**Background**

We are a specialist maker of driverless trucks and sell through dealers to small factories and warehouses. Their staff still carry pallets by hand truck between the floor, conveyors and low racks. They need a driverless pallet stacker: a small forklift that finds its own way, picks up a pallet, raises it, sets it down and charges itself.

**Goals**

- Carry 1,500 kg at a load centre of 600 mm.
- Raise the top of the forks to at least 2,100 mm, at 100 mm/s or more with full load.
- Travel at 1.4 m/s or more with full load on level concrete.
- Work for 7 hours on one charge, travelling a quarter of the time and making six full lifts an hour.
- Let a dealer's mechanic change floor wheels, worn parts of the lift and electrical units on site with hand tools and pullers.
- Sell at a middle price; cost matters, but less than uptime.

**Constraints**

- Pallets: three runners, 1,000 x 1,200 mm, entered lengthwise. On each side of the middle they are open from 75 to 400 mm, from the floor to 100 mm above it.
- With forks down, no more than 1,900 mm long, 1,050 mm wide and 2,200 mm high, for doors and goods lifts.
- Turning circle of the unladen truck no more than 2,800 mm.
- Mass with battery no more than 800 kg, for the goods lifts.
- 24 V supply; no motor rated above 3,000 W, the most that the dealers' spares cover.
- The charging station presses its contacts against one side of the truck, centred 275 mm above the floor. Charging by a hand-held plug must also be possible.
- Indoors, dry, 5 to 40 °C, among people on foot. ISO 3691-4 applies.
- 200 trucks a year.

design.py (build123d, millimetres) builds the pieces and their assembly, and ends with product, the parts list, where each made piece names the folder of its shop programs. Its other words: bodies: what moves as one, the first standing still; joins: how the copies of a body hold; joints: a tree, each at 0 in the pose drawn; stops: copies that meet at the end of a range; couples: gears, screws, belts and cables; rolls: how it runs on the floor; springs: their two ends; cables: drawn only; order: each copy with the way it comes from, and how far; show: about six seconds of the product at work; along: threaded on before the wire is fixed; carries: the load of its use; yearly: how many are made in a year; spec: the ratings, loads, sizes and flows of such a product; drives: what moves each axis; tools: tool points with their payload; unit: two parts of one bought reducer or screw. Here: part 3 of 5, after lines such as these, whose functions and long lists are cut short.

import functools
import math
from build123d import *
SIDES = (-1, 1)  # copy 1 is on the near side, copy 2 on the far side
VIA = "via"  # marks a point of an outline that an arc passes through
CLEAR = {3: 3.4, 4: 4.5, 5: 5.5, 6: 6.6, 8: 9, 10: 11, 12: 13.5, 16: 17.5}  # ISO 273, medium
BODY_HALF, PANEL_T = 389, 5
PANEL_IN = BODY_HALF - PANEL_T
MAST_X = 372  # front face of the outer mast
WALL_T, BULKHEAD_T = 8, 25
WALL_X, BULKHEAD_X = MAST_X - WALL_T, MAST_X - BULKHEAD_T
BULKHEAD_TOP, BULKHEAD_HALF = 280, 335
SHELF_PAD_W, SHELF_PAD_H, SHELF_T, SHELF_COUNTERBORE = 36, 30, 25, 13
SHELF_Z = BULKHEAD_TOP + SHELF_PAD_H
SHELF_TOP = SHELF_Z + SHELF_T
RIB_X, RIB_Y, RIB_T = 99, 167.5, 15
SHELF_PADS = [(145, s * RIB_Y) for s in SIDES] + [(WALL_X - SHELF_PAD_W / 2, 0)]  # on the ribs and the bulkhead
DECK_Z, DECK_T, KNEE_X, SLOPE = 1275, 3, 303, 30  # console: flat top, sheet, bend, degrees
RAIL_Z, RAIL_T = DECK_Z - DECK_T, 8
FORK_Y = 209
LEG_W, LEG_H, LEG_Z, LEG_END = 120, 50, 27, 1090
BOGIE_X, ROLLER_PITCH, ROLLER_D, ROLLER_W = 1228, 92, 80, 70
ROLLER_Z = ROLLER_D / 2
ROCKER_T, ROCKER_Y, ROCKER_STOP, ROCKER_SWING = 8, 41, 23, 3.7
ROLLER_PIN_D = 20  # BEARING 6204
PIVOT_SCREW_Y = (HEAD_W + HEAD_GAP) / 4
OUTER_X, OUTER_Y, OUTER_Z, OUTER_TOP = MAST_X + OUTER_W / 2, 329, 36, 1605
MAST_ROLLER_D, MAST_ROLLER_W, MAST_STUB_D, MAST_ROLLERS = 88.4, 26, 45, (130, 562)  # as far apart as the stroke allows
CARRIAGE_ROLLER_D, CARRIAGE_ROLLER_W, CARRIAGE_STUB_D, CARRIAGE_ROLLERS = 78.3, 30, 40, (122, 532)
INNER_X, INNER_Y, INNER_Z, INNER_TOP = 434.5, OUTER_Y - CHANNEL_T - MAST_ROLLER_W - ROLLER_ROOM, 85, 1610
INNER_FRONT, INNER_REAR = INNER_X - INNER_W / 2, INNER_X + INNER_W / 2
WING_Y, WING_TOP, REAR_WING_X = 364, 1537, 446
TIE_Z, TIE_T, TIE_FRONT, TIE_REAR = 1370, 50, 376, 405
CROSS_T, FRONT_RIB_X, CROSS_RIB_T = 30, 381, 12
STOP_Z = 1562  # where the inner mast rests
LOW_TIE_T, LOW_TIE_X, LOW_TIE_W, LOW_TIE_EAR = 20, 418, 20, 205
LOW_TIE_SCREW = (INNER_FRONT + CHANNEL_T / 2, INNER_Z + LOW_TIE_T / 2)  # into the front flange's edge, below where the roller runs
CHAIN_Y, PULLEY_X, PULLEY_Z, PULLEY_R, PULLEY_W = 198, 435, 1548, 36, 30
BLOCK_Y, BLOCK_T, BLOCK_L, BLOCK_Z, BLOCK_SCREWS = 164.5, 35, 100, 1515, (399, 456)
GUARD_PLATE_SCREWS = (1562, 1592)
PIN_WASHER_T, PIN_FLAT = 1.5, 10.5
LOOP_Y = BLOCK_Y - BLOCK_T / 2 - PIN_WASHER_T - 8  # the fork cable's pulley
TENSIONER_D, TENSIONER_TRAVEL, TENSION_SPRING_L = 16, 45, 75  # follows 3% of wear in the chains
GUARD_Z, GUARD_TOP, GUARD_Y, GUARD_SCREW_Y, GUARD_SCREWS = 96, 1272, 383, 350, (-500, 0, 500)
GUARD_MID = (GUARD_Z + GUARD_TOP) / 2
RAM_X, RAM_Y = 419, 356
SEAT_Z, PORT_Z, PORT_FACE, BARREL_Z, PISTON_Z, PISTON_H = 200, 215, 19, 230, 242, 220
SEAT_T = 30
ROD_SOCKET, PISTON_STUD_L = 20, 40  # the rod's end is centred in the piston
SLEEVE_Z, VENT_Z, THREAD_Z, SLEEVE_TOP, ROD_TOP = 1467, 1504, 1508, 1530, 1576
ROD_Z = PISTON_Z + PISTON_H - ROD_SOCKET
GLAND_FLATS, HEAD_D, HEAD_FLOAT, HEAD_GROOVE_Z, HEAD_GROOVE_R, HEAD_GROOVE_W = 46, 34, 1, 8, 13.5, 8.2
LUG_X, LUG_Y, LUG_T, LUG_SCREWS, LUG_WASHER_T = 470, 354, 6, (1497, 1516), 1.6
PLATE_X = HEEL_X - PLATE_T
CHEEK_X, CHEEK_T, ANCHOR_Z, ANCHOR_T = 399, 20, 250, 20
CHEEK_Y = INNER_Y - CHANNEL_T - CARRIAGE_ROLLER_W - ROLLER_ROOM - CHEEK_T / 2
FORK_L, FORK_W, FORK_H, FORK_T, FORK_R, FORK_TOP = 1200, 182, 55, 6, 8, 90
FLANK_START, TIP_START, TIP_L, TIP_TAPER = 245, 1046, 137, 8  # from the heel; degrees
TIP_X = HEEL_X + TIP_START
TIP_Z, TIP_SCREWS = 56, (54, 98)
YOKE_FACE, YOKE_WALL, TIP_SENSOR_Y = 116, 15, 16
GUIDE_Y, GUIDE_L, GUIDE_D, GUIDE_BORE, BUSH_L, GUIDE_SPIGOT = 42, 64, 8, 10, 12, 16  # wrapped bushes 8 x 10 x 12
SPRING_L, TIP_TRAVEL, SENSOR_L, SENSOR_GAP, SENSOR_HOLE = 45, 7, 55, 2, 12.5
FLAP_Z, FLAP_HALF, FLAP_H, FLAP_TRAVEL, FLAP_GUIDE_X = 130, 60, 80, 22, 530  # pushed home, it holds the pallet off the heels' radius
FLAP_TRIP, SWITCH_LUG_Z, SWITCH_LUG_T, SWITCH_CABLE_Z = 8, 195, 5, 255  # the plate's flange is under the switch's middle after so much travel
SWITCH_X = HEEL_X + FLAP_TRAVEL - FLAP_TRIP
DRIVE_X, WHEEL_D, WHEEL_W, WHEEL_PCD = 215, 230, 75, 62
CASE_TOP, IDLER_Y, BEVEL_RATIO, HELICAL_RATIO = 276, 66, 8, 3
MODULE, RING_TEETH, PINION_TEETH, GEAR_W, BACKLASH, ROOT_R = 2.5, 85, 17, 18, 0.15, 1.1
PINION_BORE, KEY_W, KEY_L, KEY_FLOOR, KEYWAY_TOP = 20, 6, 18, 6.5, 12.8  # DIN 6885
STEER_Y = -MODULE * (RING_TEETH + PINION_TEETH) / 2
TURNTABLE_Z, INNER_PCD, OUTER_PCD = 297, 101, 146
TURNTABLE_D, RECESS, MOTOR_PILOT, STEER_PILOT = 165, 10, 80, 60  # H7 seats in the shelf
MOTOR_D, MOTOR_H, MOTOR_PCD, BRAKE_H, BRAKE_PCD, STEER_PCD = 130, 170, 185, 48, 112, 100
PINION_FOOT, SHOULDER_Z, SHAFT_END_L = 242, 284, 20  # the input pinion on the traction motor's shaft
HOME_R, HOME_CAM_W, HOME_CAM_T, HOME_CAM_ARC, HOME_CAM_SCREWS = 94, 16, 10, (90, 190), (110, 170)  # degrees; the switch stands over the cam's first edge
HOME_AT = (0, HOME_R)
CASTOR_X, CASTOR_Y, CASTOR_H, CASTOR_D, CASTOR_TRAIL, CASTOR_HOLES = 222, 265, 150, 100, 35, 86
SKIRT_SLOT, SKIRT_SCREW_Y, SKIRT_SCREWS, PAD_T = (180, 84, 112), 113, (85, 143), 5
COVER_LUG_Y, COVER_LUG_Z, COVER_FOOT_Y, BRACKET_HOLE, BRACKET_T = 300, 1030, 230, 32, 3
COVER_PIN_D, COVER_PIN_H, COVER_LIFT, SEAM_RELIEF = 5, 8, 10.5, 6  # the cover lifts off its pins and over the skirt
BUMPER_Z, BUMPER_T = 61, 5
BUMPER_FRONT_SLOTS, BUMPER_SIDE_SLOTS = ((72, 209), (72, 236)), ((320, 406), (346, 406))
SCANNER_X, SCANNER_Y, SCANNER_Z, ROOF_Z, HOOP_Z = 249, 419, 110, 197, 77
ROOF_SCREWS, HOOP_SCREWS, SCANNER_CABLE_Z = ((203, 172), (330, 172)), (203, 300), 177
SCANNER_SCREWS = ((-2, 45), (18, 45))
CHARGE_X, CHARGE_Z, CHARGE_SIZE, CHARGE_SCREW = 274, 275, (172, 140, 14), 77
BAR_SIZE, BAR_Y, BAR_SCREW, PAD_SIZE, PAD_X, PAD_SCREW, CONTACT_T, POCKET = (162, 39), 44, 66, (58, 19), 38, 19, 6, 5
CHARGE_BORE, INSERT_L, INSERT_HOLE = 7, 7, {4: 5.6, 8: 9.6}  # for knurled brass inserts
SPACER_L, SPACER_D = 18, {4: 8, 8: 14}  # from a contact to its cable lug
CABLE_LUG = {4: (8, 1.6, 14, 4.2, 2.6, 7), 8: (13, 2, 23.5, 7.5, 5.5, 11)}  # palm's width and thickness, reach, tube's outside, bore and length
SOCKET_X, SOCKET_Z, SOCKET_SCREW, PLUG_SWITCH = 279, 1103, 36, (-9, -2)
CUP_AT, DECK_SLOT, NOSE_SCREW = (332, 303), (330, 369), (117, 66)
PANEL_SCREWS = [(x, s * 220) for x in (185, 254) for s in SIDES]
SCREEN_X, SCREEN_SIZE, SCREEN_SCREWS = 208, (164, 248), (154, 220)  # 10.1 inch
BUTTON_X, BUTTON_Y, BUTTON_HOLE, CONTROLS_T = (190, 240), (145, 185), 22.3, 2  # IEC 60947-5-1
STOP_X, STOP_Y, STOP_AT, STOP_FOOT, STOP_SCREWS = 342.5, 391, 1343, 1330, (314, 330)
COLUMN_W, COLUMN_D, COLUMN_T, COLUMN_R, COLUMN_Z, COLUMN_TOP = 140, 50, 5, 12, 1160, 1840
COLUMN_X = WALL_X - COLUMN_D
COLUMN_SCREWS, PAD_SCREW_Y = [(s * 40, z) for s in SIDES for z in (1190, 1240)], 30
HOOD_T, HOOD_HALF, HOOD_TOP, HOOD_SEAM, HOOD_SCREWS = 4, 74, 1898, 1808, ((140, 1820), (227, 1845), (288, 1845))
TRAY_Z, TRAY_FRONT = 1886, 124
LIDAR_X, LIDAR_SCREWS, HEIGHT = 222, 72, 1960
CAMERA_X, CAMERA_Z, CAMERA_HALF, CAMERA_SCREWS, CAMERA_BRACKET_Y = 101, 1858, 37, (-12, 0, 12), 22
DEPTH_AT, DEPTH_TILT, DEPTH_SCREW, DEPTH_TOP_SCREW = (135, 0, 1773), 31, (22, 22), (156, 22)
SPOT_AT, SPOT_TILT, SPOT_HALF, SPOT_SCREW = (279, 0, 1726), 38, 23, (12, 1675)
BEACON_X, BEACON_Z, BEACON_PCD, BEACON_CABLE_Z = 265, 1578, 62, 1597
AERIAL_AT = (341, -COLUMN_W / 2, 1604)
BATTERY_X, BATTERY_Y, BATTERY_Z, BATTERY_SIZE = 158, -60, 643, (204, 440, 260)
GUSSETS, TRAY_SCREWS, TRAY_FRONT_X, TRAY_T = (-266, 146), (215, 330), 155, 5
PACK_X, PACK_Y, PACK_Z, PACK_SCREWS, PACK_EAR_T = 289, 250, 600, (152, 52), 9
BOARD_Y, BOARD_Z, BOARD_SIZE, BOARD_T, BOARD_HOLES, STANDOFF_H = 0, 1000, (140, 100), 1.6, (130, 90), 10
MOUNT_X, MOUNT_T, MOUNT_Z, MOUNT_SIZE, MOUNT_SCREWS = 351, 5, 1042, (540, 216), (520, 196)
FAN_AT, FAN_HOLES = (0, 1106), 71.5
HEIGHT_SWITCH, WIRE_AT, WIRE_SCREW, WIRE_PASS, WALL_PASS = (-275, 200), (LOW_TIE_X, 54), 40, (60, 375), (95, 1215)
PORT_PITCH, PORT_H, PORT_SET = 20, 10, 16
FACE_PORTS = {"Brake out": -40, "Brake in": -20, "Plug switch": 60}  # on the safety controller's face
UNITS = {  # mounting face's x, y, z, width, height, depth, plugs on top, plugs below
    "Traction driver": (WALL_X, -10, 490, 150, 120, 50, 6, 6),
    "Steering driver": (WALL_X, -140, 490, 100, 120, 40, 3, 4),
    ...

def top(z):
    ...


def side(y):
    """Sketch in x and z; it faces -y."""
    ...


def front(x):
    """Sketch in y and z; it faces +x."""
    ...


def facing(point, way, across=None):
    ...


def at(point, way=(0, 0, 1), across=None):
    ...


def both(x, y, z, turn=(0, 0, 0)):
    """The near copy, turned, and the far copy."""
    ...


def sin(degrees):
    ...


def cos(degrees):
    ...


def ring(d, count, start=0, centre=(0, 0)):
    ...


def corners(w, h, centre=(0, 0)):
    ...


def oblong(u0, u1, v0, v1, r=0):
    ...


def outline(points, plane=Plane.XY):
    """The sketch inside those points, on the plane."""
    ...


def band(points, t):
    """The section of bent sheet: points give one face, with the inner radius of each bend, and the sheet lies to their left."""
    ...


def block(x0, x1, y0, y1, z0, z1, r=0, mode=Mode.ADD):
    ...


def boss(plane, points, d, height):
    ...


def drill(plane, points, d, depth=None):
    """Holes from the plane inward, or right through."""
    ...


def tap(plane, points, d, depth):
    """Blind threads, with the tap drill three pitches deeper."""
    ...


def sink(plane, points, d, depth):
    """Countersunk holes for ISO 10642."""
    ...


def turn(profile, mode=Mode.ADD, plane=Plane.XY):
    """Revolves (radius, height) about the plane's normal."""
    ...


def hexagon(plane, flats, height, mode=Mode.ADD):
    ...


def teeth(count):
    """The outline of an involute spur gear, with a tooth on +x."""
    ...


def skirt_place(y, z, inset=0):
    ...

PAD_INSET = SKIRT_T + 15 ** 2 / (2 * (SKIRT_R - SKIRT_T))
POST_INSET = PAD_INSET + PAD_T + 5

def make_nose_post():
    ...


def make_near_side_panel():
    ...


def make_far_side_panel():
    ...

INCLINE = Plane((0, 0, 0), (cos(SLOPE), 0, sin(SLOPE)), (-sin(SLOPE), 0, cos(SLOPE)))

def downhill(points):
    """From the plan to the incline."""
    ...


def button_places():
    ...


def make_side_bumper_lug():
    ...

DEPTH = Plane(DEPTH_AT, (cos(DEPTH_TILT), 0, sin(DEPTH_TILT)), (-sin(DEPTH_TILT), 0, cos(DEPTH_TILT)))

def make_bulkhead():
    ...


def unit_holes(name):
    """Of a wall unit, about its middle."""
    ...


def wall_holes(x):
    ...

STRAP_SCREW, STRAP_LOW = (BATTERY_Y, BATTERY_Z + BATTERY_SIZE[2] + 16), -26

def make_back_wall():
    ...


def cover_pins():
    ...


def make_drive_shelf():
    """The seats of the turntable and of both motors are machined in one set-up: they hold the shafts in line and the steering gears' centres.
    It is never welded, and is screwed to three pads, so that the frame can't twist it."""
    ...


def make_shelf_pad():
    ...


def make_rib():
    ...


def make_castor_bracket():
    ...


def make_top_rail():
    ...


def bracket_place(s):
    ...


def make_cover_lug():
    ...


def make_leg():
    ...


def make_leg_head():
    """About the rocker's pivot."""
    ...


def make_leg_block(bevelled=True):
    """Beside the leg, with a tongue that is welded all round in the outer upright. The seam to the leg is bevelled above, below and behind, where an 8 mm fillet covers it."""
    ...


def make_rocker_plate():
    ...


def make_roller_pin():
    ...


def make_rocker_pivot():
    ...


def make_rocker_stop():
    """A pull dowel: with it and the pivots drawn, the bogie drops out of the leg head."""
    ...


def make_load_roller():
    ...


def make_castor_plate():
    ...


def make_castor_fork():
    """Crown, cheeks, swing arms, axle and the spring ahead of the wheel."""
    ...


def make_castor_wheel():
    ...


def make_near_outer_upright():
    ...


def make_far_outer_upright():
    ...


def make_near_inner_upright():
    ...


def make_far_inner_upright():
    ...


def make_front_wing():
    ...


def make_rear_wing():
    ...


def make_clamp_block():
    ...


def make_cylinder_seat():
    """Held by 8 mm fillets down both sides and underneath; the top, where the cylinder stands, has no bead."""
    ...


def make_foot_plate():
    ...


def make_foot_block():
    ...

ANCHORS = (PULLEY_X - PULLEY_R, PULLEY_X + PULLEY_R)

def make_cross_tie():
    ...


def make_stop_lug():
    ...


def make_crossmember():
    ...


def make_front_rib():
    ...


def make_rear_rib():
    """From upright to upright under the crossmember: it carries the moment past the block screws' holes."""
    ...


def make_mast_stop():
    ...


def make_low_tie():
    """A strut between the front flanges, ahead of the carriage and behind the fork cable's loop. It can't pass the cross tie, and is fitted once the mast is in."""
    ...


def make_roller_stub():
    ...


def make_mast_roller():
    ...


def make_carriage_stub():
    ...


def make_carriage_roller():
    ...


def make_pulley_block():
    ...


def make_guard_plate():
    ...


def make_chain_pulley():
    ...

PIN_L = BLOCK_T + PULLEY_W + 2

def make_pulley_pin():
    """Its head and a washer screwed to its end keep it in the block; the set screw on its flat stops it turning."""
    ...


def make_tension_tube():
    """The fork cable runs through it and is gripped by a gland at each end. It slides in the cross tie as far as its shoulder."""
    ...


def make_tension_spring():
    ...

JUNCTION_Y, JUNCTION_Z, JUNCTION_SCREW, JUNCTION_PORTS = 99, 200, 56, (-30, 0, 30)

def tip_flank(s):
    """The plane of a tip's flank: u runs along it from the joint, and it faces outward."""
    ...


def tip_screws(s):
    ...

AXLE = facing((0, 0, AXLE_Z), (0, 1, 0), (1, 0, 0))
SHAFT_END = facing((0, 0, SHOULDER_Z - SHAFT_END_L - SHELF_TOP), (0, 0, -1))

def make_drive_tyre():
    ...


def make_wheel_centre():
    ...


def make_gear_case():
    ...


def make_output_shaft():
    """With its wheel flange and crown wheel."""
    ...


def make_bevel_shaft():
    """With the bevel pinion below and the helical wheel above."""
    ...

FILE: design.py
def make_input_pinion():
    """It comes loose with the gearbox and has no bearing of its own: it is screwed to the motor's shaft, and goes in through the seal."""
    with BuildPart() as pinion:
        turn([(0, PINION_FOOT), (16.4, PINION_FOOT), (16.4, 261), (17.5, 265), (17.5, SHOULDER_Z), (0, SHOULDER_Z)])
        drive_end(top(SHOULDER_Z - SHAFT_END_L - 1), SHAFT_END_L + 1, 0, Mode.SUBTRACT)
        drill(top(0), [(0, 0)], CLEAR[6])
        drill(facing((0, 0, PINION_FOOT), (0, 0, -1)), [(0, 0)], 11, 7)
    return pinion.part


def drive_end(plane, length, play, mode):
    """The motor shaft's end: 19 across, with two flats 15 apart."""
    r, flat = 9.5 - play, 7.5 - play
    side_ = math.sqrt(r ** 2 - flat ** 2)
    extrude(outline([(flat, -side_), (flat, side_), (0, r, VIA), (-flat, side_), (-flat, -side_), (0, -r, VIA)], plane), length, mode=mode)


def taper_bearing(bore, outside, width, cup):
    a, b = (bore + outside) / 4 - 2, (bore + outside) / 4 + 4
    with BuildPart() as race:
        turn([(a + 0.1, 0), (outside / 2, 0), (outside / 2, width), (b + 0.1, width)] if cup else [(bore / 2, 0), (a, 0), (b, width), (bore / 2, width)])
    return race.part

def sleeve(bore, outside, length):
    with BuildPart() as part:
        turn(oblong(bore / 2, outside / 2, 0, length))
    return part.part


def make_ring_gear():
    hub = TURNTABLE_Z - CASE_TOP
    with BuildPart() as gear:
        extrude(outline(teeth(RING_TEETH)), GEAR_W)
        turn([(0, GEAR_W), (60, GEAR_W), (60, hub), (39.97, hub), (39.97, hub + 3.5), (39.47, hub + 4), (0, hub + 4)])
        turn([(0, 0), (30.5, 0), (30, 0.5), (30, hub + 4), (0, hub + 4)], Mode.SUBTRACT)
        drill(top(0), ring(INNER_PCD, 8, 22.5), CLEAR[8])
        drill(top(0), home_cam_screws(), 5)
    return gear.part


def home_cam_screws():
    return [(HOME_R * cos(a), HOME_R * sin(a)) for a in HOME_CAM_SCREWS]


def make_home_cam():
    """It is under the switch while the wheel is steered to one side. On the other side the gear lies three switching distances away."""
    start, end = HOME_CAM_ARC
    arc = lambda r: [(r * cos(start), r * sin(start)), (r * cos((start + end) / 2), r * sin((start + end) / 2), VIA), (r * cos(end), r * sin(end))]
    with BuildPart() as cam:
        extrude(outline(arc(HOME_R + HOME_CAM_W / 2) + arc(HOME_R - HOME_CAM_W / 2)[::-1]), HOME_CAM_T)
        sink(top(HOME_CAM_T), home_cam_screws(), 5, HOME_CAM_T)
    return cam.part


def make_steering_pinion():
    with BuildPart() as pinion:
        extrude(outline(teeth(PINION_TEETH)), GEAR_W + 2)
        drill(top(0), [(0, 0)], PINION_BORE)
        block(0, KEYWAY_TOP, -KEY_W / 2, KEY_W / 2, 0, GEAR_W + 2, 0, Mode.SUBTRACT)
    return pinion.part


def make_turntable_inner():
    with BuildPart() as race:
        turn([(40, 0), (61, 0), (61, 7.5), (57, 11.5), (61, 15.5), (61, 22), (40, 22)])
        drill(top(22), ring(INNER_PCD, 8, 22.5), CLEAR[8])
        drill(top(22), ring(INNER_PCD, 8, 22.5), 14, 9)
    return race.part


def make_turntable_outer():
    """With its row of crossed rollers."""
    with BuildPart() as race:
        turn([(61.5, 1), (TURNTABLE_D / 2 - 0.02, 1), (TURNTABLE_D / 2 - 0.02, 22.2), (TURNTABLE_D / 2 - 0.8, 23), (61.5, 23), (61.5, 15.9), (57.1, 11.5), (61.5, 7.1)])
        drill(top(23), ring(OUTER_PCD, 8, 22.5), 8)
    return race.part


def make_traction_stator():
    r, pilot = MOTOR_D / 2, MOTOR_PILOT / 2 - 0.01
    fins = [(r - 4 * (k % 4 in (0, 3)), 24 + 6 * (k // 2)) for k in range(40)]
    with BuildPart() as stator:
        turn([(12.6, -5), (pilot - 0.8, -5), (pilot, -4.2), (pilot, 0), (r, 0), (r, 24), *fins[:1], *fins[3:-1], (r, 138), (r, MOTOR_H), (12.6, MOTOR_H), (12.6, 146), (36, 146), (36, 24), (12.6, 24)])
        for angle in (45, 135, 225, 315):
            extrude(outline([(r - 6, -11), (MOTOR_PCD / 2 + 11, -11, 10), (MOTOR_PCD / 2 + 11, 11, 10), (r - 6, 11)], Plane.XY.rotated((0, 0, angle))), 12)
        block(-36, 36, r - 10, r + 26, 110, 160, 5)
        boss(top(160), [(x, r + 15) for x in (-25, -5, 15)], 14, PORT_H)
        drill(top(12), ring(MOTOR_PCD, 4, 45), CLEAR[8], 12)
        drill(top(MOTOR_H), ring(BRAKE_PCD, 3, 90), 6, 14)
    return stator.part


def make_traction_rotor():
    shoulder = SHOULDER_Z - SHELF_TOP
    with BuildPart() as rotor:
        turn([(0, shoulder), (12.5, shoulder), (12.5, 25), (35.5, 25), (35.5, 145), (12.5, 145), (12.5, MOTOR_H), (10, MOTOR_H), (10, MOTOR_H + 24), (4, MOTOR_H + 24), (4, MOTOR_H + BRAKE_H + 14), (0, MOTOR_H + BRAKE_H + 14)])
        drive_end(top(shoulder - SHAFT_END_L), SHAFT_END_L, 0.01, Mode.ADD)
        tap(SHAFT_END, [(0, 0)], 6, 14)
        block(KEY_FLOOR, 11, -KEY_W / 2, KEY_W / 2, MOTOR_H + 1, MOTOR_H + 1 + KEY_L, 0, Mode.SUBTRACT)
    return rotor.part


def make_brake_body():
    with BuildPart() as brake:
        turn([(19, 9.2), (64, 9.2), (64, 16.2), (63, 16.2), (63, 16.8), (64, 16.8), (64, BRAKE_H, 2), (19, BRAKE_H)])
        boss(top(0), ring(BRAKE_PCD, 3, 90), 10, 10)
        drill(top(0), ring(BRAKE_PCD, 3, 90), 6.4)
        drill(top(BRAKE_H), ring(72, 2), 4, 10)
        boss(facing((60, 0, 32), (1, 0, 0)), [(0, 0)], 10, 10)
    return brake.part


def make_brake_disc():
    with BuildPart() as disc:
        turn([(10, 0.1), (48, 0.1), (48, 9.1), (17, 9.1), (17, 20), (10, 20)])
        block(0, KEYWAY_TOP, -KEY_W / 2, KEY_W / 2, 0, 20, 0, Mode.SUBTRACT)
    return disc.part


def make_motor_encoder():
    with BuildPart() as encoder:
        extrude(outline(oblong(-43, 43, -10, 10, 8)), 2)
        turn([(0, 0), (29, 0), (29, 32, 3), (0, 32)])
        drill(top(16), [(0, 0)], 8.2, 16)
        drill(top(2), ring(72, 2), CLEAR[4], 2)
        boss(facing((0, -25, 18), (0, -1, 0), (1, 0, 0)), [(-10, 0), (10, 0)], 10, 12)
    return encoder.part


def make_steering_motor():
    pilot = STEER_PILOT / 2 - 0.01
    with BuildPart() as motor:
        block(-43, 43, -43, 43, 0, 10, 6)
        turn([(0, -4), (pilot - 0.8, -4), (pilot, -3.2), (pilot, 0), (40, 0), (40, 88), (0, 88)])
        extrude(outline([(p[0], p[1], 3) for a in range(0, 360, 90) for p in (ring(84, 1, a - 27)[0], ring(84, 1, a + 27)[0])], top(88)), 112)
        boss(top(200), [(0, 0)], 62, 28)
        for z in (175, 214):
            boss(facing((28, 0, z), (1, 0, 0)), [(0, 0)], 14, 20)
        boss(facing((0, -28, 214), (0, -1, 0)), [(0, 0)], 14, 20)  # the encoder's second output
        drill(top(10), ring(STEER_PCD, 4, 45), CLEAR[6], 10)
        drill(top(30), [(0, 0)], 25.1, 40)
    return motor.part


PINION_Z = CASE_TOP - 1


def make_steering_shaft():
    low, r = PINION_Z + 0.5 - SHELF_TOP, PINION_BORE / 2 - 0.01
    with BuildPart() as shaft:
        turn([(0, low), (r - 0.5, low), (r, low + 0.5), (r, low + GEAR_W + 1.5), (12.5, low + GEAR_W + 1.5), (12.5, 29.9), (0, 29.9)])
        block(KEY_FLOOR, r + 1, -KEY_W / 2, KEY_W / 2, low, low + KEY_L, 0, Mode.SUBTRACT)
        drill(facing((0, 0, low), (0, 0, -1)), [(0, 0)], 5, 14)
    return shaft.part


def make_key():
    with BuildPart() as key:
        block(0, KEY_W, -KEY_W / 2, KEY_W / 2, 0, KEY_L)
    return key.part


# ---------------------------------------------------------------- battery, power pack and electrics

def make_tray_gusset():
    top_ = BATTERY_Z - TRAY_T
    with BuildPart() as gusset:
        extrude(outline([(190, top_), (190, top_ - 26), (WALL_X - 20, top_ - 60), (WALL_X, top_ - 60), (WALL_X, top_)], side(0)), 6, both=True)
        tap(top(top_), [(x, 0) for x in TRAY_SCREWS], 5, 12)
    return gusset.part


def make_battery_tray():
    half, depth = BATTERY_SIZE[1] / 2 + 12, WALL_X - 1 - TRAY_FRONT_X
    with BuildPart() as tray:
        extrude(outline(band([(-half, 24), (-half, -TRAY_T, TRAY_T), (half, -TRAY_T, TRAY_T), (half, 24)], TRAY_T), front(2 * TRAY_T)), depth - 2 * TRAY_T)
        extrude(outline(band([(20, 0), (0, 0, TRAY_T), (0, -36)], TRAY_T), side(0)), half - 18, both=True)
        sink(top(0), [(x - TRAY_FRONT_X, y - BATTERY_Y) for x in TRAY_SCREWS for y in GUSSETS], 5, TRAY_T)
        drill(front(TRAY_T), [(0, STRAP_LOW)], 5, TRAY_T)
    return tray.part


def make_battery_strap():
    h = BATTERY_SIZE[2]
    with BuildPart() as strap:
        extrude(outline(band([(0, -36), (0, h, 2), (WALL_X - TRAY_FRONT_X, h, 2), (WALL_X - TRAY_FRONT_X, h + 26)], 2), side(0)), 20, both=True)
        drill(front(0), [(0, STRAP_LOW), (0, STRAP_SCREW[1] - BATTERY_Z)], CLEAR[5])
    return strap.part


BATTERY_PORTS = [(170, 40), (130, 40), (100, 40), (70, 40), (40, 40), (70, 200), (170, 220), (140, 220)]  # plus, five of minus, CAN in and out


def make_battery():
    d, w, h = BATTERY_SIZE
    with BuildPart() as battery:
        block(0, d, -w / 2, w / 2, 0, h, 6)
        chamfer(battery.edges().group_by(Axis.Z)[-1], 3)
        for s in SIDES:
            block(d / 2 - 50, d / 2 + 50, s * 150 - 16, s * 150 + 16, h - 16, h, 10, Mode.SUBTRACT)
            block(d / 2 - 52, d / 2 + 52, s * 150 - 4, s * 150 + 4, h - 7, h - 1)
        boss(side(-w / 2), BATTERY_PORTS, 18, PORT_H)
    return battery.part


PACK_TIES, PUMP_STUDS, TEE_X = corners(104, 108), [(-22, -20), (18, -20)], -95
GAUGE_PORT, SEAL_Z, SEAL_BORE, SEAL_CORD = facing((-65, 42, 20), (-1, 0, 0)), -41, 111, 3


def make_pack_manifold():
    back = WALL_X - PACK_X
    with BuildPart() as manifold:
        block(-65, back, -66, 66, -35, 35, 4)
        block(back - PACK_EAR_T, back, -85, 85, -35, 35)
        boss(facing((-65, 0, 0), (-1, 0, 0)), [(0, 0)], 18, 36)
        boss(facing((TEE_X, -26, 0), (0, 1, 0)), [(0, 0)], 17, 52)  # the tee
        boss(facing((0, 66, 0), (0, 1, 0)), [(0, 0)], 38, 44)  # lowering valve
        boss(top(14), [(0, 90)], 11, 14)
        hexagon(facing((-65, 42, -12), (-1, 0, 0)), 19, 18)  # relief valve
        boss(facing((-65, -42, -12), (-1, 0, 0)), [(0, 0)], 16, 14)  # manual release
        turn([(0, -236), (9, -236), (9, -130), (34, -130, 4), (34, -48), (57, -48), (57.9, -47), (57.9, -35), (0, -35)])  # spigot, gear pump and strainer
        turn(oblong(SEAL_BORE / 2, 60, SEAL_Z - 2, SEAL_Z + 2), Mode.SUBTRACT)
        drill(top(35), PACK_TIES, CLEAR[6], 70)
        drill(front(back), corners(*PACK_SCREWS), CLEAR[6], PACK_EAR_T)
        tap(GAUGE_PORT, [(0, 0)], 14, 13)  # M14 x 1.5, ISO 9974
    return manifold.part


def make_tank_seal():
    with BuildPart() as seal:
        Torus((SEAL_BORE + SEAL_CORD) / 2, SEAL_CORD / 2)
    return seal.part


def make_pressure_sensor():
    with BuildPart() as sensor:
        hexagon(top(0), 22, 10)
        turn([(0, -11), (7, -11), (7, 10), (10.5, 10), (10.5, 38, 1), (6, 38), (6, 46), (0, 46)])
    return sensor.part


def make_pack_motor():
    with BuildPart() as motor:
        turn([(0, 35), (59, 35), (59, 48), (57, 48), (57, 200), (59, 200), (59, 225, 8), (0, 225)])
        block(-62, 62, -64, 64, 35, 45, 10)
        drill(top(45), PACK_TIES, CLEAR[6], 10)
        boss(top(225), PUMP_STUDS, 14, PORT_H)
    return motor.part


def make_pack_tank():
    """Filled to 25 under its roof, it has 4.5 l above the strainer; the cylinders take 2.6 l."""
    with BuildPart() as tank:
        block(-119, 70, -72, 95, -255, -48, 24)
        fillet(tank.edges().group_by(Axis.Z)[0], 5)
        block(-62, 62, -64, 64, -48, -35, 10)
        drill(top(-35), PACK_TIES, 6, 13)
        boss(facing((-100, -30, -58), (-1, 0, 1)), [(0, 0)], 30, 42)  # breather filler
        hexagon(facing((-119, 0, -240), (-1, 0, 0)), 17, 8)  # drain plug
        block(-117, 68, -70, 93, -253, -50, 22, Mode.SUBTRACT)
        drill(top(-35), [(0, 0)], 116, 20)
    return tank.part


def make_mounting_panel():
    w, h = MOUNT_SIZE
    with BuildPart() as panel:
        extrude(outline(oblong(-w / 2, w / 2, MOUNT_Z - h / 2, MOUNT_Z + h / 2, 6), front(0)), MOUNT_T)
        drill(front(0), corners(*MOUNT_SCREWS, (0, MOUNT_Z)), CLEAR[5])
        drill(front(0), wall_holes(MOUNT_X) + corners(FAN_HOLES, FAN_HOLES, FAN_AT), 4)
        drill(front(0), [(BOARD_Y + y, BOARD_Z + z) for y, z in board_holes()], 3)
        drill(front(0), [FAN_AT], 74)
    return panel.part


def port_places(name, way):
    """Along the top (1) or the bottom (-1) of a wall unit."""
    count = UNITS[name][6 if way > 0 else 7]
    return [PORT_PITCH * (k - (count - 1) / 2) for k in range(count)]


def wall_unit(name, fins=False):
    """A cased unit on a base flange, looking along +z, with its plugs and studs above and below."""
    _, _, _, w, h, depth, *_ = UNITS[name]
    with BuildPart() as unit:
        block(-w / 2, w / 2, -h / 2, h / 2, 0, 3, 3)
        block(12 - w / 2, w / 2 - 12, -h / 2, h / 2, 3, depth, 3)
        chamfer(unit.edges().group_by(Axis.Z)[-1], 1.5)
        if fins:
            with Locations((0, 0, depth)), GridLocations(9, 1, int((w - 34) / 9), 1):
                Box(4.5, h + 2, 16, mode=Mode.SUBTRACT)
        for way in SIDES:
            if port_places(name, way):
                boss(facing((0, way * h / 2, depth - PORT_SET), (0, way, 0), (1, 0, 0)), [(u, 0) for u in port_places(name, way)], 13, PORT_H)
        drill(top(3), unit_holes(name), CLEAR[5 if UNITS[name][0] == WALL_X else 4], 3)
    return unit.part


def make_safety_controller():
    with BuildPart() as unit:
        add(wall_unit("Safety controller"))
        boss(top(UNITS["Safety controller"][5]), [(u, 0) for u in FACE_PORTS.values()], 13, PORT_H)
    return unit.part


def make_fan():
    with BuildPart() as fan:
        block(-40, 40, -40, 40, 0, 25, 4)
        drill(top(25), [(0, 0)], 76)
        boss(top(0), [(0, 0)], 32, 23)
        for angle in (0, 90):
            extrude(outline(oblong(-39, 39, -2, 2), Plane.XY.rotated((0, 0, angle))), 3)
        with Locations((0, 0, 13)), PolarLocations(25, 7):
            Box(22, 1.5, 20, rotation=(50, 0, 0))
        drill(top(25), corners(FAN_HOLES, FAN_HOLES), CLEAR[4])
    return fan.part


def board_holes():
    return corners(*BOARD_HOLES) + [(0, s * BOARD_HOLES[1] / 2) for s in SIDES]


def make_io_board():
    w, h = BOARD_SIZE
    with BuildPart() as board:
        block(-w / 2, w / 2, -h / 2, h / 2, 0, BOARD_T)
        drill(top(0), board_holes(), 3.2)
    return board.part


def make_standoff():
    with BuildPart() as standoff:
        hexagon(top(0), 5.5, STANDOFF_H)
        boss(top(-6), [(0, 0)], 3, 6)
        drill(top(STANDOFF_H), [(0, 0)], 3, 7)
    return standoff.part


def push_in_grommet(panel):
    """For a 12 mm hole."""
    with BuildPart() as grommet:
        turn([(3.5, -2), (7.5, -2, 0.8), (7.5, 0), (6, 0), (6, panel), (7, panel), (6, panel + 3), (3.5, panel + 3)])
    return grommet.part


def make_small_grommet():
    return push_in_grommet(6)


def make_column_grommet():
    return push_in_grommet(COLUMN_T)


def make_scanner_grommet():
    return push_in_grommet(PANEL_T)


def make_thin_grommet():
    return push_in_grommet(2)


def make_wall_grommet():
    return push_in_grommet(WALL_T)


def make_grommet():
    with BuildPart() as grommet:
        turn([(12, -2), (18, -2, 1), (18, 0), (15, 0), (15, WALL_T), (18, WALL_T), (18, WALL_T + 2, 1), (12, WALL_T + 2)])
    return grommet.part


# ---------------------------------------------------------------- standard parts

CAP_HEAD = {3: (5.5, 2.5), 4: (7, 3), 5: (8.5, 4), 6: (10, 5), 8: (13, 6), 10: (16, 8), 12: (18, 10), 16: (24, 14)}  # head, key
BUTTON_HEAD = {3: (5.7, 2), 4: (7.6, 2.5), 5: (9.5, 3), 6: (10.5, 4), 8: (14, 5)}
NUT = {4: (7, 3.2), 8: (13, 6.8), 12: (18, 10.8)}  # across flats, height


@functools.cache
def screw(standard, d, length):
    r, tip = d / 2, [(0, -length), (d / 2 - 0.4, -length), (d / 2, 0.4 - length)]
    head, key = (CAP_HEAD if standard in ("ISO4762", "ISO4026") else BUTTON_HEAD)[d]
    profile, height, depth = {
        "ISO4762": ([(r, 0), (head / 2, 0), (head / 2, 0.9 * d), (head / 2 - 0.1 * d, d)], d, 0.55 * d),
        "ISO7380": ([(r, 0), (head / 2, 0), (head / 2, 0.08 * d), (0.37 * head, 0.36 * d, VIA), (0.21 * head, 0.55 * d)], 0.55 * d, 0.35 * d),
        "ISO10642": ([(r, -0.62 * d), (1.12 * d, 0)], 0, 0.38 * d),
        "ISO2009": ([(r, -0.62 * d), (d, -0.12 * d), (d, 0)], 0, 0.25 * d),
        "ISO4026": ([(r, 0)], 0, 0.5 * d)}[standard]
    with BuildPart() as part:
        turn(tip + profile + [(0, height)])
        if standard == "ISO2009":
            Box(3 * d, d / 4, 2 * depth, rotation=(0, 0, 55), mode=Mode.SUBTRACT)
        else:
            hexagon(top(height - depth), key if standard != "ISO4026" else r, depth, Mode.SUBTRACT)
    return part.part


def nut(d, size=None):
    with BuildPart() as part:
        hexagon(top(0), *size or NUT[d])
        drill(top(0), [(0, 0)], d)
    return part.part


def dowel(d, length):
    with BuildPart() as part:
        boss(top(0), [(0, 0)], d, length)
        chamfer(part.edges().filter_by(GeomType.CIRCLE), d / 10)
    return part.part


def cable_lug(d):
    """Its palm lies on z = 0, and the cable leaves along +x."""
    w, t, reach, tube, bore, length = CABLE_LUG[d]
    mouth = facing((reach, 0, tube / 2), (1, 0, 0), (0, 1, 0))
    with BuildPart() as part:
        extrude(outline([(-w / 2, -w / 2, w / 2), (w / 2, -w / 2), (reach - length + 1, -tube / 4), (reach - length + 1, tube / 4), (w / 2, w / 2), (-w / 2, w / 2, w / 2)]), t)
        boss(mouth.offset(-length), [(0, 0)], tube - 0.1, length)
        drill(mouth, [(0, 0)], bore, length - 2)
        drill(top(t), [(0, 0)], d + 0.4, t)
    return part.part


def threaded_insert(d):
    """Heat-set; its knurl bites into the hole."""
    r = INSERT_HOLE[d] / 2
    with BuildPart() as part:
        turn([(d / 2, -INSERT_L), (r - 0.2, -INSERT_L), (r + 0.05, 1 - INSERT_L), (r + 0.05, 0), (d / 2, 0)])
    return part.part


def make_cable_gland():
    with BuildPart() as gland:
        hexagon(top(0), 15, 5)
        hexagon(top(6), 15, 8)
        turn([(0, -8), (6, -8), (6, 14), (7, 14), (7, 19, 3), (0, 19)])
        drill(top(0), [(0, 0)], 6)
    return gland.part


def make_shoulder_screw():
    with BuildPart() as part:
        turn([(0, -29), (4, -29), (4, -16), (5, -16), (5, 0), (8, 0), (8, 7, 0.6), (0, 7)])
        hexagon(top(3), 5, 4, Mode.SUBTRACT)
    return part.part


# ---------------------------------------------------------------- where everything stands

UP, DOWN, FORE, AFT, NEAR, FAR = (0, 0, 1), (0, 0, -1), (-1, 0, 0), (1, 0, 0), (0, -1, 0), (0, 1, 0)
FLIPPED, SPUN = (180, 0, 0), (0, 0, 180)


def copies(piece, *places):
    return [place * piece for place in places]


def on(places, points, z=0, way=UP):
    """Points of one place, or of each in a list."""
    return [place * at((*p, z), way, AFT if way[2] else None) for place in (places if isinstance(places, list) else [places]) for p in points]


def outward(x, y, z):
    """On both sides, looking away from the middle."""
    return [at((x, s * y, z), (0, s, 0), AFT) for s in SIDES]


def on_wall(x, y=0, z=0):
    """Looking forward; u runs toward the near side and v up."""
    return at((x, y, z), FORE, NEAR)


def shifted(places, z):
    return [place * Pos(0, 0, z) for place in places]


def sided(points):
    return [(x, s * y) for s in SIDES for x, y in points]


def ram(z):
    return both(RAM_X, RAM_Y, z)


ORIGIN, MIDDLE = Pos(), [(0, 0)]
BOGIES = both(BOGIE_X, FORK_Y, ROLLER_Z)
AXLES = [bogie * at((s * ROLLER_PITCH / 2, 0, 0), FAR, AFT) for bogie in BOGIES for s in SIDES]
AXLE_ENDS = [axle * turned for axle in AXLES for turned in (Rot(*FLIPPED), ORIGIN)]
PIVOTS = [bogie * cheek for bogie in BOGIES for cheek in outward(0, ROCKER_Y - ROCKER_T / 2, 0)]
CASTORS = both(CASTOR_X, CASTOR_Y, CASTOR_H)
CASTOR_AXLES = [castor * at((CASTOR_TRAIL, 0, CASTOR_D / 2 - CASTOR_H), FAR) for castor in CASTORS]
DRIVE = Pos(DRIVE_X, 0, 0)
WHEEL, IDLER = DRIVE * AXLE.location, DRIVE * Pos(0, IDLER_Y, 0)
MOTOR, BRAKE, ENCODER = shifted([DRIVE], SHELF_TOP) + shifted([DRIVE], SHELF_TOP + MOTOR_H) + shifted([DRIVE], SHELF_TOP + MOTOR_H + BRAKE_H)
STEERING = DRIVE * Pos(0, STEER_Y, SHELF_TOP)
PINION = DRIVE * Pos(0, STEER_Y, PINION_Z) * Rot(0, 0, 90 + 90 / PINION_TEETH)
STUBS = [p for z in MAST_ROLLERS for p in outward(OUTER_X, INNER_Y, z)]
CARRIAGE_STUBS = [p for z in CARRIAGE_ROLLERS for p in outward(INNER_X, CHEEK_Y + CHEEK_T / 2, z)]
BREATHERS = [on_wall(RAM_X - 25.8, s * RAM_Y, VENT_Z) for s in SIDES]
LUG_SEATS = [p for z in LUG_SCREWS for p in outward(LUG_X, LUG_Y + LUG_T, z)]
PULLEYS = [at((PULLEY_X, s * CHAIN_Y, PULLEY_Z), (0, s, 0), DOWN) for s in SIDES]
PIN_ENDS = [pulley * at((0, 0, PULLEY_W / 2 + 1 - PIN_L), DOWN) for pulley in PULLEYS]
TENSIONER = Pos(ANCHORS[0], LOOP_Y, TIE_Z - TENSION_SPRING_L)
TENSIONER_ENDS = [TENSIONER * Pos(0, 0, TENSION_SPRING_L + TIE_T), TENSIONER * Rot(*FLIPPED)]
LOOP_PULLEY = at((PULLEY_X, LOOP_Y, PULLEY_Z), NEAR)
ANCHOR_PLACES = both(ANCHORS[0], CHAIN_Y, TIE_Z + TIE_T + 13) + both(ANCHORS[1], CHAIN_Y, ANCHOR_Z + 40)
TIPS = both(TIP_X, FORK_Y, FORK_TOP)
YOKE_X = TIP_X + YOKE_FACE - YOKE_WALL
PINS = [at((x - GUIDE_L, y + s * GUIDE_Y, z), AFT) for x, y, z in ((TIP_X + YOKE_FACE, -FORK_Y, TIP_Z), (FLAP_GUIDE_X, 0, FLAP_Z)) for s in SIDES]
SENSOR_SEATS = [  # the back of the wall, its thickness, and how far the sensor reaches from there
    (MOTOR * at((*HOME_AT, 0), DOWN), SHELF_T, SHELF_TOP - CASE_TOP - GEAR_W - HOME_CAM_T - SENSOR_GAP),
    (at((BULKHEAD_X, *HEIGHT_SWITCH), AFT), BULKHEAD_T, INNER_FRONT - BULKHEAD_X - SENSOR_GAP),
    (at((SWITCH_X, 0, SWITCH_LUG_Z), DOWN, FAR), SWITCH_LUG_T, SWITCH_LUG_Z - FLAP_Z - FLAP_H / 2 - SENSOR_GAP),
    (at((YOKE_X, -FORK_Y - TIP_SENSOR_Y, TIP_Z), AFT), YOKE_WALL, YOKE_WALL + SPRING_L - TIP_TRAVEL - 1),  # it trips in the first 2 of the plate's travel
    *[(at((YOKE_X, s * FORK_Y + TIP_SENSOR_Y, TIP_Z), AFT), YOKE_WALL, TIP_L - YOKE_FACE + YOKE_WALL - 2) for s in SIDES]]
SENSORS = [seat * Pos(0, 0, reach) for seat, _, reach in SENSOR_SEATS]
JUNCTION = on_wall(PLATE_X, JUNCTION_Y, JUNCTION_Z)
WIRE_ENCODER = at((MAST_X, 0, WIRE_AT[1]), AFT, FAR)
UNIT = {name: on_wall(*size[:3]) for name, size in UNITS.items()}
BOARD = on_wall(MOUNT_X - STANDOFF_H, BOARD_Y, BOARD_Z)
BATTERY, TRAY, PACK = Pos(BATTERY_X, BATTERY_Y, BATTERY_Z), Pos(TRAY_FRONT_X, BATTERY_Y, BATTERY_Z), Pos(PACK_X, PACK_Y, PACK_Z)
CONSOLE = Pos(KNEE_X, 0, DECK_Z)
LID = CONSOLE * INCLINE.location * Pos(0, 0, DECK_T)
SCREEN = LID * Pos(*downhill([(SCREEN_X, 0)])[0], CONTROLS_T)
SERVICE, CONSOLE_STOP, KEY, RESET, *BUTTONS = on(LID, button_places(), CONTROLS_T)
MAST_STOPS = outward(STOP_X, STOP_Y, STOP_AT)
STOPS = [CONSOLE_STOP] + shifted(MAST_STOPS, 1)
SCANNERS = [Pos(SCANNER_X, s * SCANNER_Y, SCANNER_Z) * Rot(0, 0, 90 + 90 * s) for s in SIDES]
CHARGER, SOCKET = at((CHARGE_X, -BODY_HALF, CHARGE_Z), NEAR, AFT), at((SOCKET_X, -PANEL_IN, SOCKET_Z), NEAR, AFT)
CONTACT_TOP = CHARGE_SIZE[2] - POCKET + CONTACT_T
BAR_STUDS, PAD_STUDS = [(0, s * BAR_Y) for s in SIDES], [(s * (PAD_X - PAD_SCREW), 0) for s in SIDES]
BAR_INSERTS, PAD_INSERTS = corners(2 * BAR_SCREW, 2 * BAR_Y), [(s * (PAD_X + PAD_SCREW), 0) for s in SIDES]
# A terminal is clamped metal to metal: contact, brass spacer, cable lug, lock washer and nut. The insulator carries none of that force.
BAR_LUGS = [CHARGER * at((*p, CONTACT_TOP - CONTACT_T - SPACER_L), DOWN, way) for p, way in zip(BAR_STUDS, (FORE, FAR))]
PAD_LUGS = [CHARGER * at((*p, CONTACT_TOP - CONTACT_T - SPACER_L), DOWN, FAR) for p in PAD_STUDS]
LIDAR, CAMERA, BEACON = Pos(LIDAR_X, 0, TRAY_Z), Pos(CAMERA_X, 0, CAMERA_Z), Pos(BEACON_X, 0, BEACON_Z)
SPOT, AERIAL = Pos(*SPOT_AT) * Rot(0, -SPOT_TILT, 0), at(AERIAL_AT, NEAR, AFT)
CAP, BUTTON, SUNK, SET, SLOTTED = "ISO4762", "ISO7380", "ISO10642", "ISO4026", "ISO2009"
SCREWS = {  # standard, thread, length, places
    "Shelf screw": (CAP, 12, 35, on(ORIGIN, SHELF_PADS, SHELF_TOP - SHELF_COUNTERBORE)),
    "Cam screw": (SUNK, 5, 20, on(DRIVE, home_cam_screws(), CASE_TOP + GEAR_W + HOME_CAM_T)),
    "Piston stud": (SET, 16, PISTON_STUD_L, on(ram(ROD_Z), MIDDLE, -PISTON_STUD_L / 2, DOWN)),
    "Pivot set screw": (SET, 5, 10, on(BOGIES, sided([(0, PIVOT_SCREW_Y)]), -ROLLER_PIN_D / 2 - 0.03 - 10, DOWN)),
    "Castor screw": (CAP, 8, 16, on(CASTORS, corners(CASTOR_HOLES, CASTOR_HOLES), -6, DOWN)),
    "Wheel screw": (CAP, 10, 25, on(WHEEL, ring(WHEEL_PCD, 5, 90), -14, DOWN)),
    "Gear case screw": (CAP, 8, 45, on(DRIVE, ring(INNER_PCD, 8, 22.5), TURNTABLE_Z + 13)),
    "Turntable screw": (CAP, 8, 35, on(MOTOR, ring(OUTER_PCD, 8, 22.5))),
    "Motor screw": (CAP, 8, 25, on(MOTOR, ring(MOTOR_PCD, 4, 45), 12)),
    "Input pinion screw": (CAP, 6, 25, on(DRIVE, MIDDLE, PINION_FOOT + 7, DOWN)),
    "Brake screw": (CAP, 6, 60, on(ENCODER, ring(BRAKE_PCD, 3, 90))),
    "Encoder screw": (CAP, 4, 10, on(ENCODER, ring(72, 2), 2)),
    "Steering motor screw": (CAP, 6, 20, on(STEERING, ring(STEER_PCD, 4, 45), 10)),
    "Pinion screw": (CAP, 5, 12, on(PINION, MIDDLE, -1.2, DOWN)),
    "Unit screw": (CAP, 5, 10, [p for name in UNITS if UNITS[name][0] == WALL_X for p in on(UNIT[name], unit_holes(name), 3)]),
    "Panel unit screw": (CAP, 4, 8, [p for name in UNITS if UNITS[name][0] == MOUNT_X for p in on(UNIT[name], unit_holes(name), 3)]),
    "Fan screw": (CAP, 4, 30, on(on_wall(MOUNT_X, *FAN_AT), corners(FAN_HOLES, FAN_HOLES), 25)),
    "Board screw": (CAP, 3, 6, on(BOARD, board_holes(), BOARD_T)),
    "Mounting screw": (CAP, 5, 20, on(on_wall(MOUNT_X, 0, MOUNT_Z), corners(*MOUNT_SCREWS))),
    "Tie bolt": (CAP, 6, 90, on(PACK, PACK_TIES, 45)),
    "Pack screw": (CAP, 6, 16, on(on_wall(WALL_X, PACK_Y, PACK_Z), corners(*PACK_SCREWS), PACK_EAR_T)),
    "Tray screw": (SUNK, 5, 16, on(ORIGIN, [(x, y) for x in TRAY_SCREWS for y in GUSSETS], BATTERY_Z)),
    "Strap screw": (BUTTON, 5, 8, [on_wall(TRAY_FRONT_X - 2, BATTERY_Y, BATTERY_Z + STRAP_LOW), on_wall(WALL_X - 2, *STRAP_SCREW)]),
    "Wire encoder screw": (CAP, 5, 12, on(WIRE_ENCODER, [(s * WIRE_SCREW, 0) for s in SIDES], 4)),
    "Lug screw": (CAP, 8, 25, shifted(LUG_SEATS, LUG_WASHER_T)),

    "Low tie screw": (CAP, 6, 55, [at((LOW_TIE_SCREW[0], s * LOW_TIE_EAR, LOW_TIE_SCREW[1]), (0, -s, 0), AFT) for s in SIDES]),
    "Block screw": (CAP, 16, 35, on(ORIGIN, sided([(x, BLOCK_Y) for x in BLOCK_SCREWS]), INNER_TOP + CROSS_T - 17)),
    "Pin set screw": (SET, 8, 16, on(ORIGIN, sided([(PULLEY_X, BLOCK_Y)]), PULLEY_Z - PIN_FLAT - 16, DOWN)),
    "Pin screw": (CAP, 8, 16, shifted(PIN_ENDS[:1], PIN_WASHER_T)),
    "Rod set screw": (SET, 8, 20, outward(RAM_X, RAM_Y + HEAD_GROOVE_R + HEAD_FLOAT + 20, INNER_TOP + HEAD_GROOVE_Z)),
    "Guard plate screw": (BUTTON, 5, 10, [on_wall(MAST_X - 3, BLOCK_Y, z) for z in GUARD_PLATE_SCREWS]),
    "Guard screw": (BUTTON, 5, 12, [at((REAR_WING_X + 13, s * GUARD_SCREW_Y, GUARD_MID + z), AFT) for s in SIDES for z in GUARD_SCREWS]),
    "Junction screw": (CAP, 5, 12, on(JUNCTION, [(s * JUNCTION_SCREW, 0) for s in SIDES], 3)),
    "Tip screw": (SUNK, 6, 16, [p for tip in TIPS for s in SIDES for p in on(tip * tip_flank(s).location, tip_screws(s))]),
    "Plate screw": (SUNK, 4, 10, shifted(PINS, GUIDE_L + SPRING_L + 3)),
    "Guide screw": (CAP, 4, 8, on(PINS, MIDDLE, -1, DOWN)),
    "Column screw": (BUTTON, 5, 16, [at((MAST_X, *p), AFT) for p in COLUMN_SCREWS]),
    "Pad screw": (CAP, 8, 40, [at((TIE_REAR, s * PAD_SCREW_Y, TIE_Z + TIE_T / 2), AFT) for s in SIDES]),
    "Hood screw": (BUTTON, 3, 8, [p for x, z in HOOD_SCREWS for p in outward(x, HOOD_HALF, z)]),
    "Lidar screw": (CAP, 3, 8, on(LIDAR, corners(LIDAR_SCREWS, LIDAR_SCREWS), 4)),
    "Camera bracket screw": (BUTTON, 3, 6, [on_wall(TRAY_FRONT - 3, s * CAMERA_BRACKET_Y, CAMERA_Z) for s in SIDES]),
    "Camera screw": (BUTTON, 4, 10, [p for z in CAMERA_SCREWS for p in outward(CAMERA_X, CAMERA_HALF + 3, CAMERA_Z + z)]),
    "Depth camera screw": (BUTTON, 3, 8, on(DEPTH.location, sided([DEPTH_SCREW]), 2)),
    "Depth bracket screw": (BUTTON, 4, 10, on(ORIGIN, sided([DEPTH_TOP_SCREW]), TRAY_Z)),
    "Spot screw": (CAP, 5, 10, outward(SPOT_AT[0], SPOT_HALF + 2, SPOT_AT[2])),
    "Spot bracket screw": (BUTTON, 5, 8, [on_wall(COLUMN_X - 2, s * SPOT_SCREW[0], SPOT_SCREW[1]) for s in SIDES]),
    "Beacon screw": (BUTTON, 4, 12, on(BEACON, ring(BEACON_PCD, 3), 7)),
    "Stop bracket screw": (BUTTON, 4, 10, on(ORIGIN, sided([(STOP_X, y) for y in STOP_SCREWS]), STOP_FOOT + 2)),
    "Cover screw": (CAP, 5, 8, on([bracket_place(s) for s in SIDES], [(BRACKET_HOLE, 0)], BRACKET_T)),
    "Skirt screw": (BUTTON, 6, 16, [skirt_place(s * SKIRT_SCREW_Y, z, PAD_INSET) * on_wall(0) for s in SIDES for z in SKIRT_SCREWS]),
    "Bumper screw": (BUTTON, 5, 12, on(ORIGIN, sided(BUMPER_FRONT_SLOTS + BUMPER_SIDE_SLOTS), BUMPER_Z + BUMPER_T)),
    "Scanner screw": (BUTTON, 3, 8, [scanner * at((s * 27, *p), (s, 0, 0)) for scanner in SCANNERS for s in SIDES for p in SCANNER_SCREWS]),
    "Roof screw": (BUTTON, 5, 8, [p for x, z in ROOF_SCREWS for p in outward(x, BODY_HALF + 3, z)]),
    "Hoop screw": (BUTTON, 5, 8, [p for x in HOOP_SCREWS for p in outward(x, BODY_HALF + 3, HOOP_Z)]),
    "Insulator screw": (CAP, 5, 12, on(CHARGER, [(s * CHARGE_SCREW, 0) for s in SIDES], CHARGE_SIZE[2] - CHARGE_BORE)),
    "Bar screw": (SLOTTED, 8, 12, on(CHARGER, BAR_INSERTS, CONTACT_TOP)),
    "Bar terminal": (SUNK, 8, 40, on(CHARGER, BAR_STUDS, CONTACT_TOP)),
    "Signal pad screw": (SUNK, 4, 12, on(CHARGER, PAD_INSERTS, CONTACT_TOP)),
    "Pad terminal": (SUNK, 4, 35, on(CHARGER, PAD_STUDS, CONTACT_TOP)),
    "Socket screw": (SUNK, 4, 10, on(SOCKET, [(0, s * SOCKET_SCREW) for s in SIDES], PANEL_T)),
    "Screen screw": (BUTTON, 3, 8, on(SCREEN, corners(*SCREEN_SCREWS), -CONTROLS_T, DOWN)),
    "Control panel screw": (BUTTON, 3, 6, on(LID, downhill(PANEL_SCREWS), CONTROLS_T)),
    "Nose screw": (BUTTON, 3, 6, on(LID, downhill(sided([NOSE_SCREW])))),
    "Cup screw": (BUTTON, 6, 10, both(*CUP_AT, DECK_Z + DECK_T - 4.3)),
}


def screws(name):
    return copies(screw(*SCREWS[name][:3]), *SCREWS[name][3])


if __name__ == "__main__":
    assembly = Compound(children=[
        Pos(BULKHEAD_X, 0, 0) * make_bulkhead(),  # Bulkhead-1
        Pos(WALL_X, 0, 0) * make_back_wall(),  # Back wall-1
        Pos(DRIVE_X, 0, SHELF_Z) * make_drive_shelf(),  # Drive shelf-1
        *copies(make_shelf_pad(), *on(ORIGIN, SHELF_PADS, BULKHEAD_TOP)),  # Shelf pad
        *copies(dowel(COVER_PIN_D, 20), *on(ORIGIN, cover_pins(), SHELF_TOP + COVER_PIN_H, DOWN)),  # Cover pin
        *copies(make_rib(), *both(0, RIB_Y, 0)),  # Rib
        *copies(make_nose_post(), *[skirt_place(s * SKIRT_SCREW_Y, 0, POST_INSET) * Rot(0, 0, 90 - 90 * s) for s in SIDES]),  # Nose post
        *copies(make_castor_bracket(), *both(CASTOR_X, CASTOR_Y, CASTOR_H + 5, FLIPPED)),  # Castor bracket
        Pos(0, PANEL_T / 2 - BODY_HALF, 0) * make_near_side_panel(),  # Near side panel-1
        Pos(0, BODY_HALF - PANEL_T / 2, 0) * make_far_side_panel(),  # Far side panel-1
        *copies(make_top_rail(), *both(0, 0, RAIL_Z - RAIL_T / 2, FLIPPED)),  # Top rail
        *copies(make_cover_lug(), *both(0, 0, COVER_LUG_Z - 2.5, FLIPPED)),  # Cover lug
        *copies(make_side_bumper_lug(), *both(0, 0, BUMPER_Z - 4, FLIPPED)),  # Side bumper lug
        *copies(make_tray_gusset(), *[Pos(0, y, 0) for y in GUSSETS]),  # Tray gusset
        *copies(make_leg(), *both(MAST_X, FORK_Y, LEG_Z + LEG_H / 2)),  # Leg
        *copies(make_leg_head(), *BOGIES),  # Leg head
        *copies(make_leg_block(), *both(0, 0, LEG_Z + LEG_H / 2, FLIPPED)),  # Leg block
        Pos(OUTER_X, -OUTER_Y, 0) * make_near_outer_upright(),  # Near outer upright-1
        Pos(OUTER_X, OUTER_Y, 0) * Rot(*SPUN) * make_far_outer_upright(),  # Far outer upright-1
        *copies(make_front_wing(), *both(MAST_X + 6, 0, 0, SPUN)),  # Front wing
        *copies(make_rear_wing(), *both(REAR_WING_X + 5, 0, 0, SPUN)),  # Rear wing
        *copies(make_clamp_block(), *both(0, (OUTER_Y + LUG_Y) / 2, 0)),  # Clamp block
        *copies(make_cylinder_seat(), *both(0, 0, SEAT_Z - SEAT_T / 2, FLIPPED)),  # Cylinder seat
        *copies(make_foot_plate(), *both(0, 0, GUARD_Z - 6, FLIPPED)),  # Foot plate
        *copies(make_foot_block(), *both(0, OUTER_Y + 10, 0)),  # Foot block
        Pos(0, 0, TIE_Z) * make_cross_tie(),  # Cross tie-1
        TENSIONER * make_tension_tube(),  # Tension tube-1
        TENSIONER * make_tension_spring(),  # Tension spring-1
        *copies(sleeve(13, 24, 2.5), *TENSIONER_ENDS),  # Tension washer
        *copies(make_cable_gland(), *shifted(TENSIONER_ENDS, 2.5), on_wall(PLATE_X, 0, SWITCH_CABLE_Z)),  # Cable gland
        *copies(make_stop_lug(), *both(0, 0, STOP_FOOT - 4, FLIPPED)),  # Stop lug
        *copies(make_rocker_plate(), *[bogie * p for bogie in BOGIES for p in both(0, ROCKER_Y, 0)]),  # Rocker plate
        *copies(sleeve(ROLLER_PIN_D + 0.06, 23, ROCKER_T), *PIVOTS),  # Rocker bush
        *copies(make_rocker_pivot(), *PIVOTS),  # Rocker pivot
        *copies(make_rocker_stop(), *[Pos(-ROCKER_STOP, 0, 0) * p for p in shifted(PIVOTS, 1)]),  # Rocker stop
        *copies(make_roller_pin(), *AXLES),  # Roller pin
        *copies(make_load_roller(), *AXLES),  # Load roller
        *copies(sleeve(ROLLER_PIN_D, 28.6, 14), *shifted(AXLE_ENDS, ROLLER_W / 2 - 14)),  # Roller bearing inner
        *copies(sleeve(28.8, 47, 14), *shifted(AXLE_ENDS, ROLLER_W / 2 - 14)),  # Roller bearing outer
        *copies(sleeve(ROLLER_PIN_D + 0.1, 28, 2), *shifted(AXLE_ENDS, ROLLER_W / 2)),  # Roller shim
        *copies(sleeve(2.4, 4, 36), *on(BOGIES, corners(ROLLER_PITCH, 2 * ROCKER_Y), -18)),  # Spring pin
        *copies(make_castor_plate(), *CASTORS),  # Castor plate
        *copies(make_castor_fork(), *CASTORS),  # Castor fork
        *copies(make_castor_wheel(), *CASTOR_AXLES),  # Castor wheel
        DRIVE * make_gear_case(),  # Gear case-1
        WHEEL * make_output_shaft(),  # Output shaft-1
        IDLER * make_bevel_shaft(),  # Bevel shaft-1
        DRIVE * make_input_pinion(),  # Input pinion-1
        *copies(sleeve(35, 52, 8), WHEEL * Pos(0, 0, 16), DRIVE * Pos(0, 0, CASE_TOP - 2)),  # Shaft seal
        WHEEL * Pos(0, 0, 26) * taper_bearing(35, 72, 18, False),  # Wheel bearing cone-1
        WHEEL * Pos(0, 0, 26) * taper_bearing(35, 72, 18, True),  # Wheel bearing cup-1
        WHEEL * at((0, 0, 104), DOWN) * taper_bearing(25, 52, 15, False),  # End bearing cone-1
        WHEEL * at((0, 0, 104), DOWN) * taper_bearing(25, 52, 15, True),  # End bearing cup-1
        *copies(sleeve(20, 28, 9), *shifted([IDLER], 194), *shifted([IDLER], 229)),  # Bevel bearing inner
        *copies(sleeve(28.2, 37, 9), *shifted([IDLER], 194), *shifted([IDLER], 229)),  # Bevel bearing outer
        WHEEL * make_wheel_centre(),  # Wheel centre-1
        WHEEL * make_drive_tyre(),  # Drive tyre-1
        DRIVE * Pos(0, 0, CASE_TOP) * make_ring_gear(),  # Ring gear-1
        DRIVE * Pos(0, 0, CASE_TOP + GEAR_W) * make_home_cam(),  # Home cam-1
        DRIVE * Pos(0, 0, TURNTABLE_Z) * make_turntable_inner(),  # Turntable inner-1
        DRIVE * Pos(0, 0, TURNTABLE_Z) * make_turntable_outer(),  # Turntable outer-1
        MOTOR * make_traction_stator(),  # Traction stator-1
        MOTOR * make_traction_rotor(),  # Traction rotor-1
        BRAKE * make_brake_body(),  # Brake body-1
        BRAKE * make_brake_disc(),  # Brake disc-1
        ENCODER * make_motor_encoder(),  # Motor encoder-1
        STEERING * make_steering_motor(),  # Steering motor-1
        PINION * Pos(0, 0, SHELF_TOP - PINION_Z) * make_steering_shaft(),  # Steering shaft-1
        *copies(make_key(), PINION * Pos(KEY_FLOOR, 0, 0.5), BRAKE * Pos(KEY_FLOOR, 0, 1)),  # Key
        PINION * make_steering_pinion(),  # Steering pinion-1
        PINION * Pos(0, 0, -1.2) * sleeve(5.3, 25, 1.2),  # Pinion washer-1
        Pos(INNER_X, -INNER_Y, 0) * make_near_inner_upright(),  # Near inner upright-1
        Pos(INNER_X, INNER_Y, 0) * Rot(*SPUN) * make_far_inner_upright(),  # Far inner upright-1
        Pos(0, 0, INNER_TOP) * make_crossmember(),  # Crossmember-1
        Pos(FRONT_RIB_X, 0, INNER_TOP) * make_front_rib(),  # Front rib-1
        Pos(INNER_REAR - CROSS_RIB_T, 0, INNER_TOP) * make_rear_rib(),  # Rear rib-1
        *copies(make_mast_stop(), *both(456, 344.5, STOP_Z)),  # Mast stop
        Pos(0, 0, INNER_Z) * make_low_tie(),  # Low tie-1
        *copies(make_roller_stub(), *STUBS),  # Roller stub
        *copies(make_mast_roller(), *STUBS),  # Mast roller
        *copies(make_carriage_stub(), *CARRIAGE_STUBS),  # Carriage stub
        *copies(make_carriage_roller(), *CARRIAGE_STUBS),  # Carriage roller
        *copies(make_pulley_block(), *both(MAST_X, BLOCK_Y, BLOCK_Z)),  # Pulley block
        Pos(MAST_X - 3, 0, 0) * make_guard_plate(),  # Guard plate-1
        *copies(make_chain_pulley(), *PULLEYS),  # Chain pulley
        *copies(sleeve(25.02, 28, PULLEY_W), *shifted(PULLEYS, -PULLEY_W / 2)),  # Pulley bush
        *copies(make_pulley_pin(), *shifted(PULLEYS, PULLEY_W / 2 + 1)),  # Pulley pin
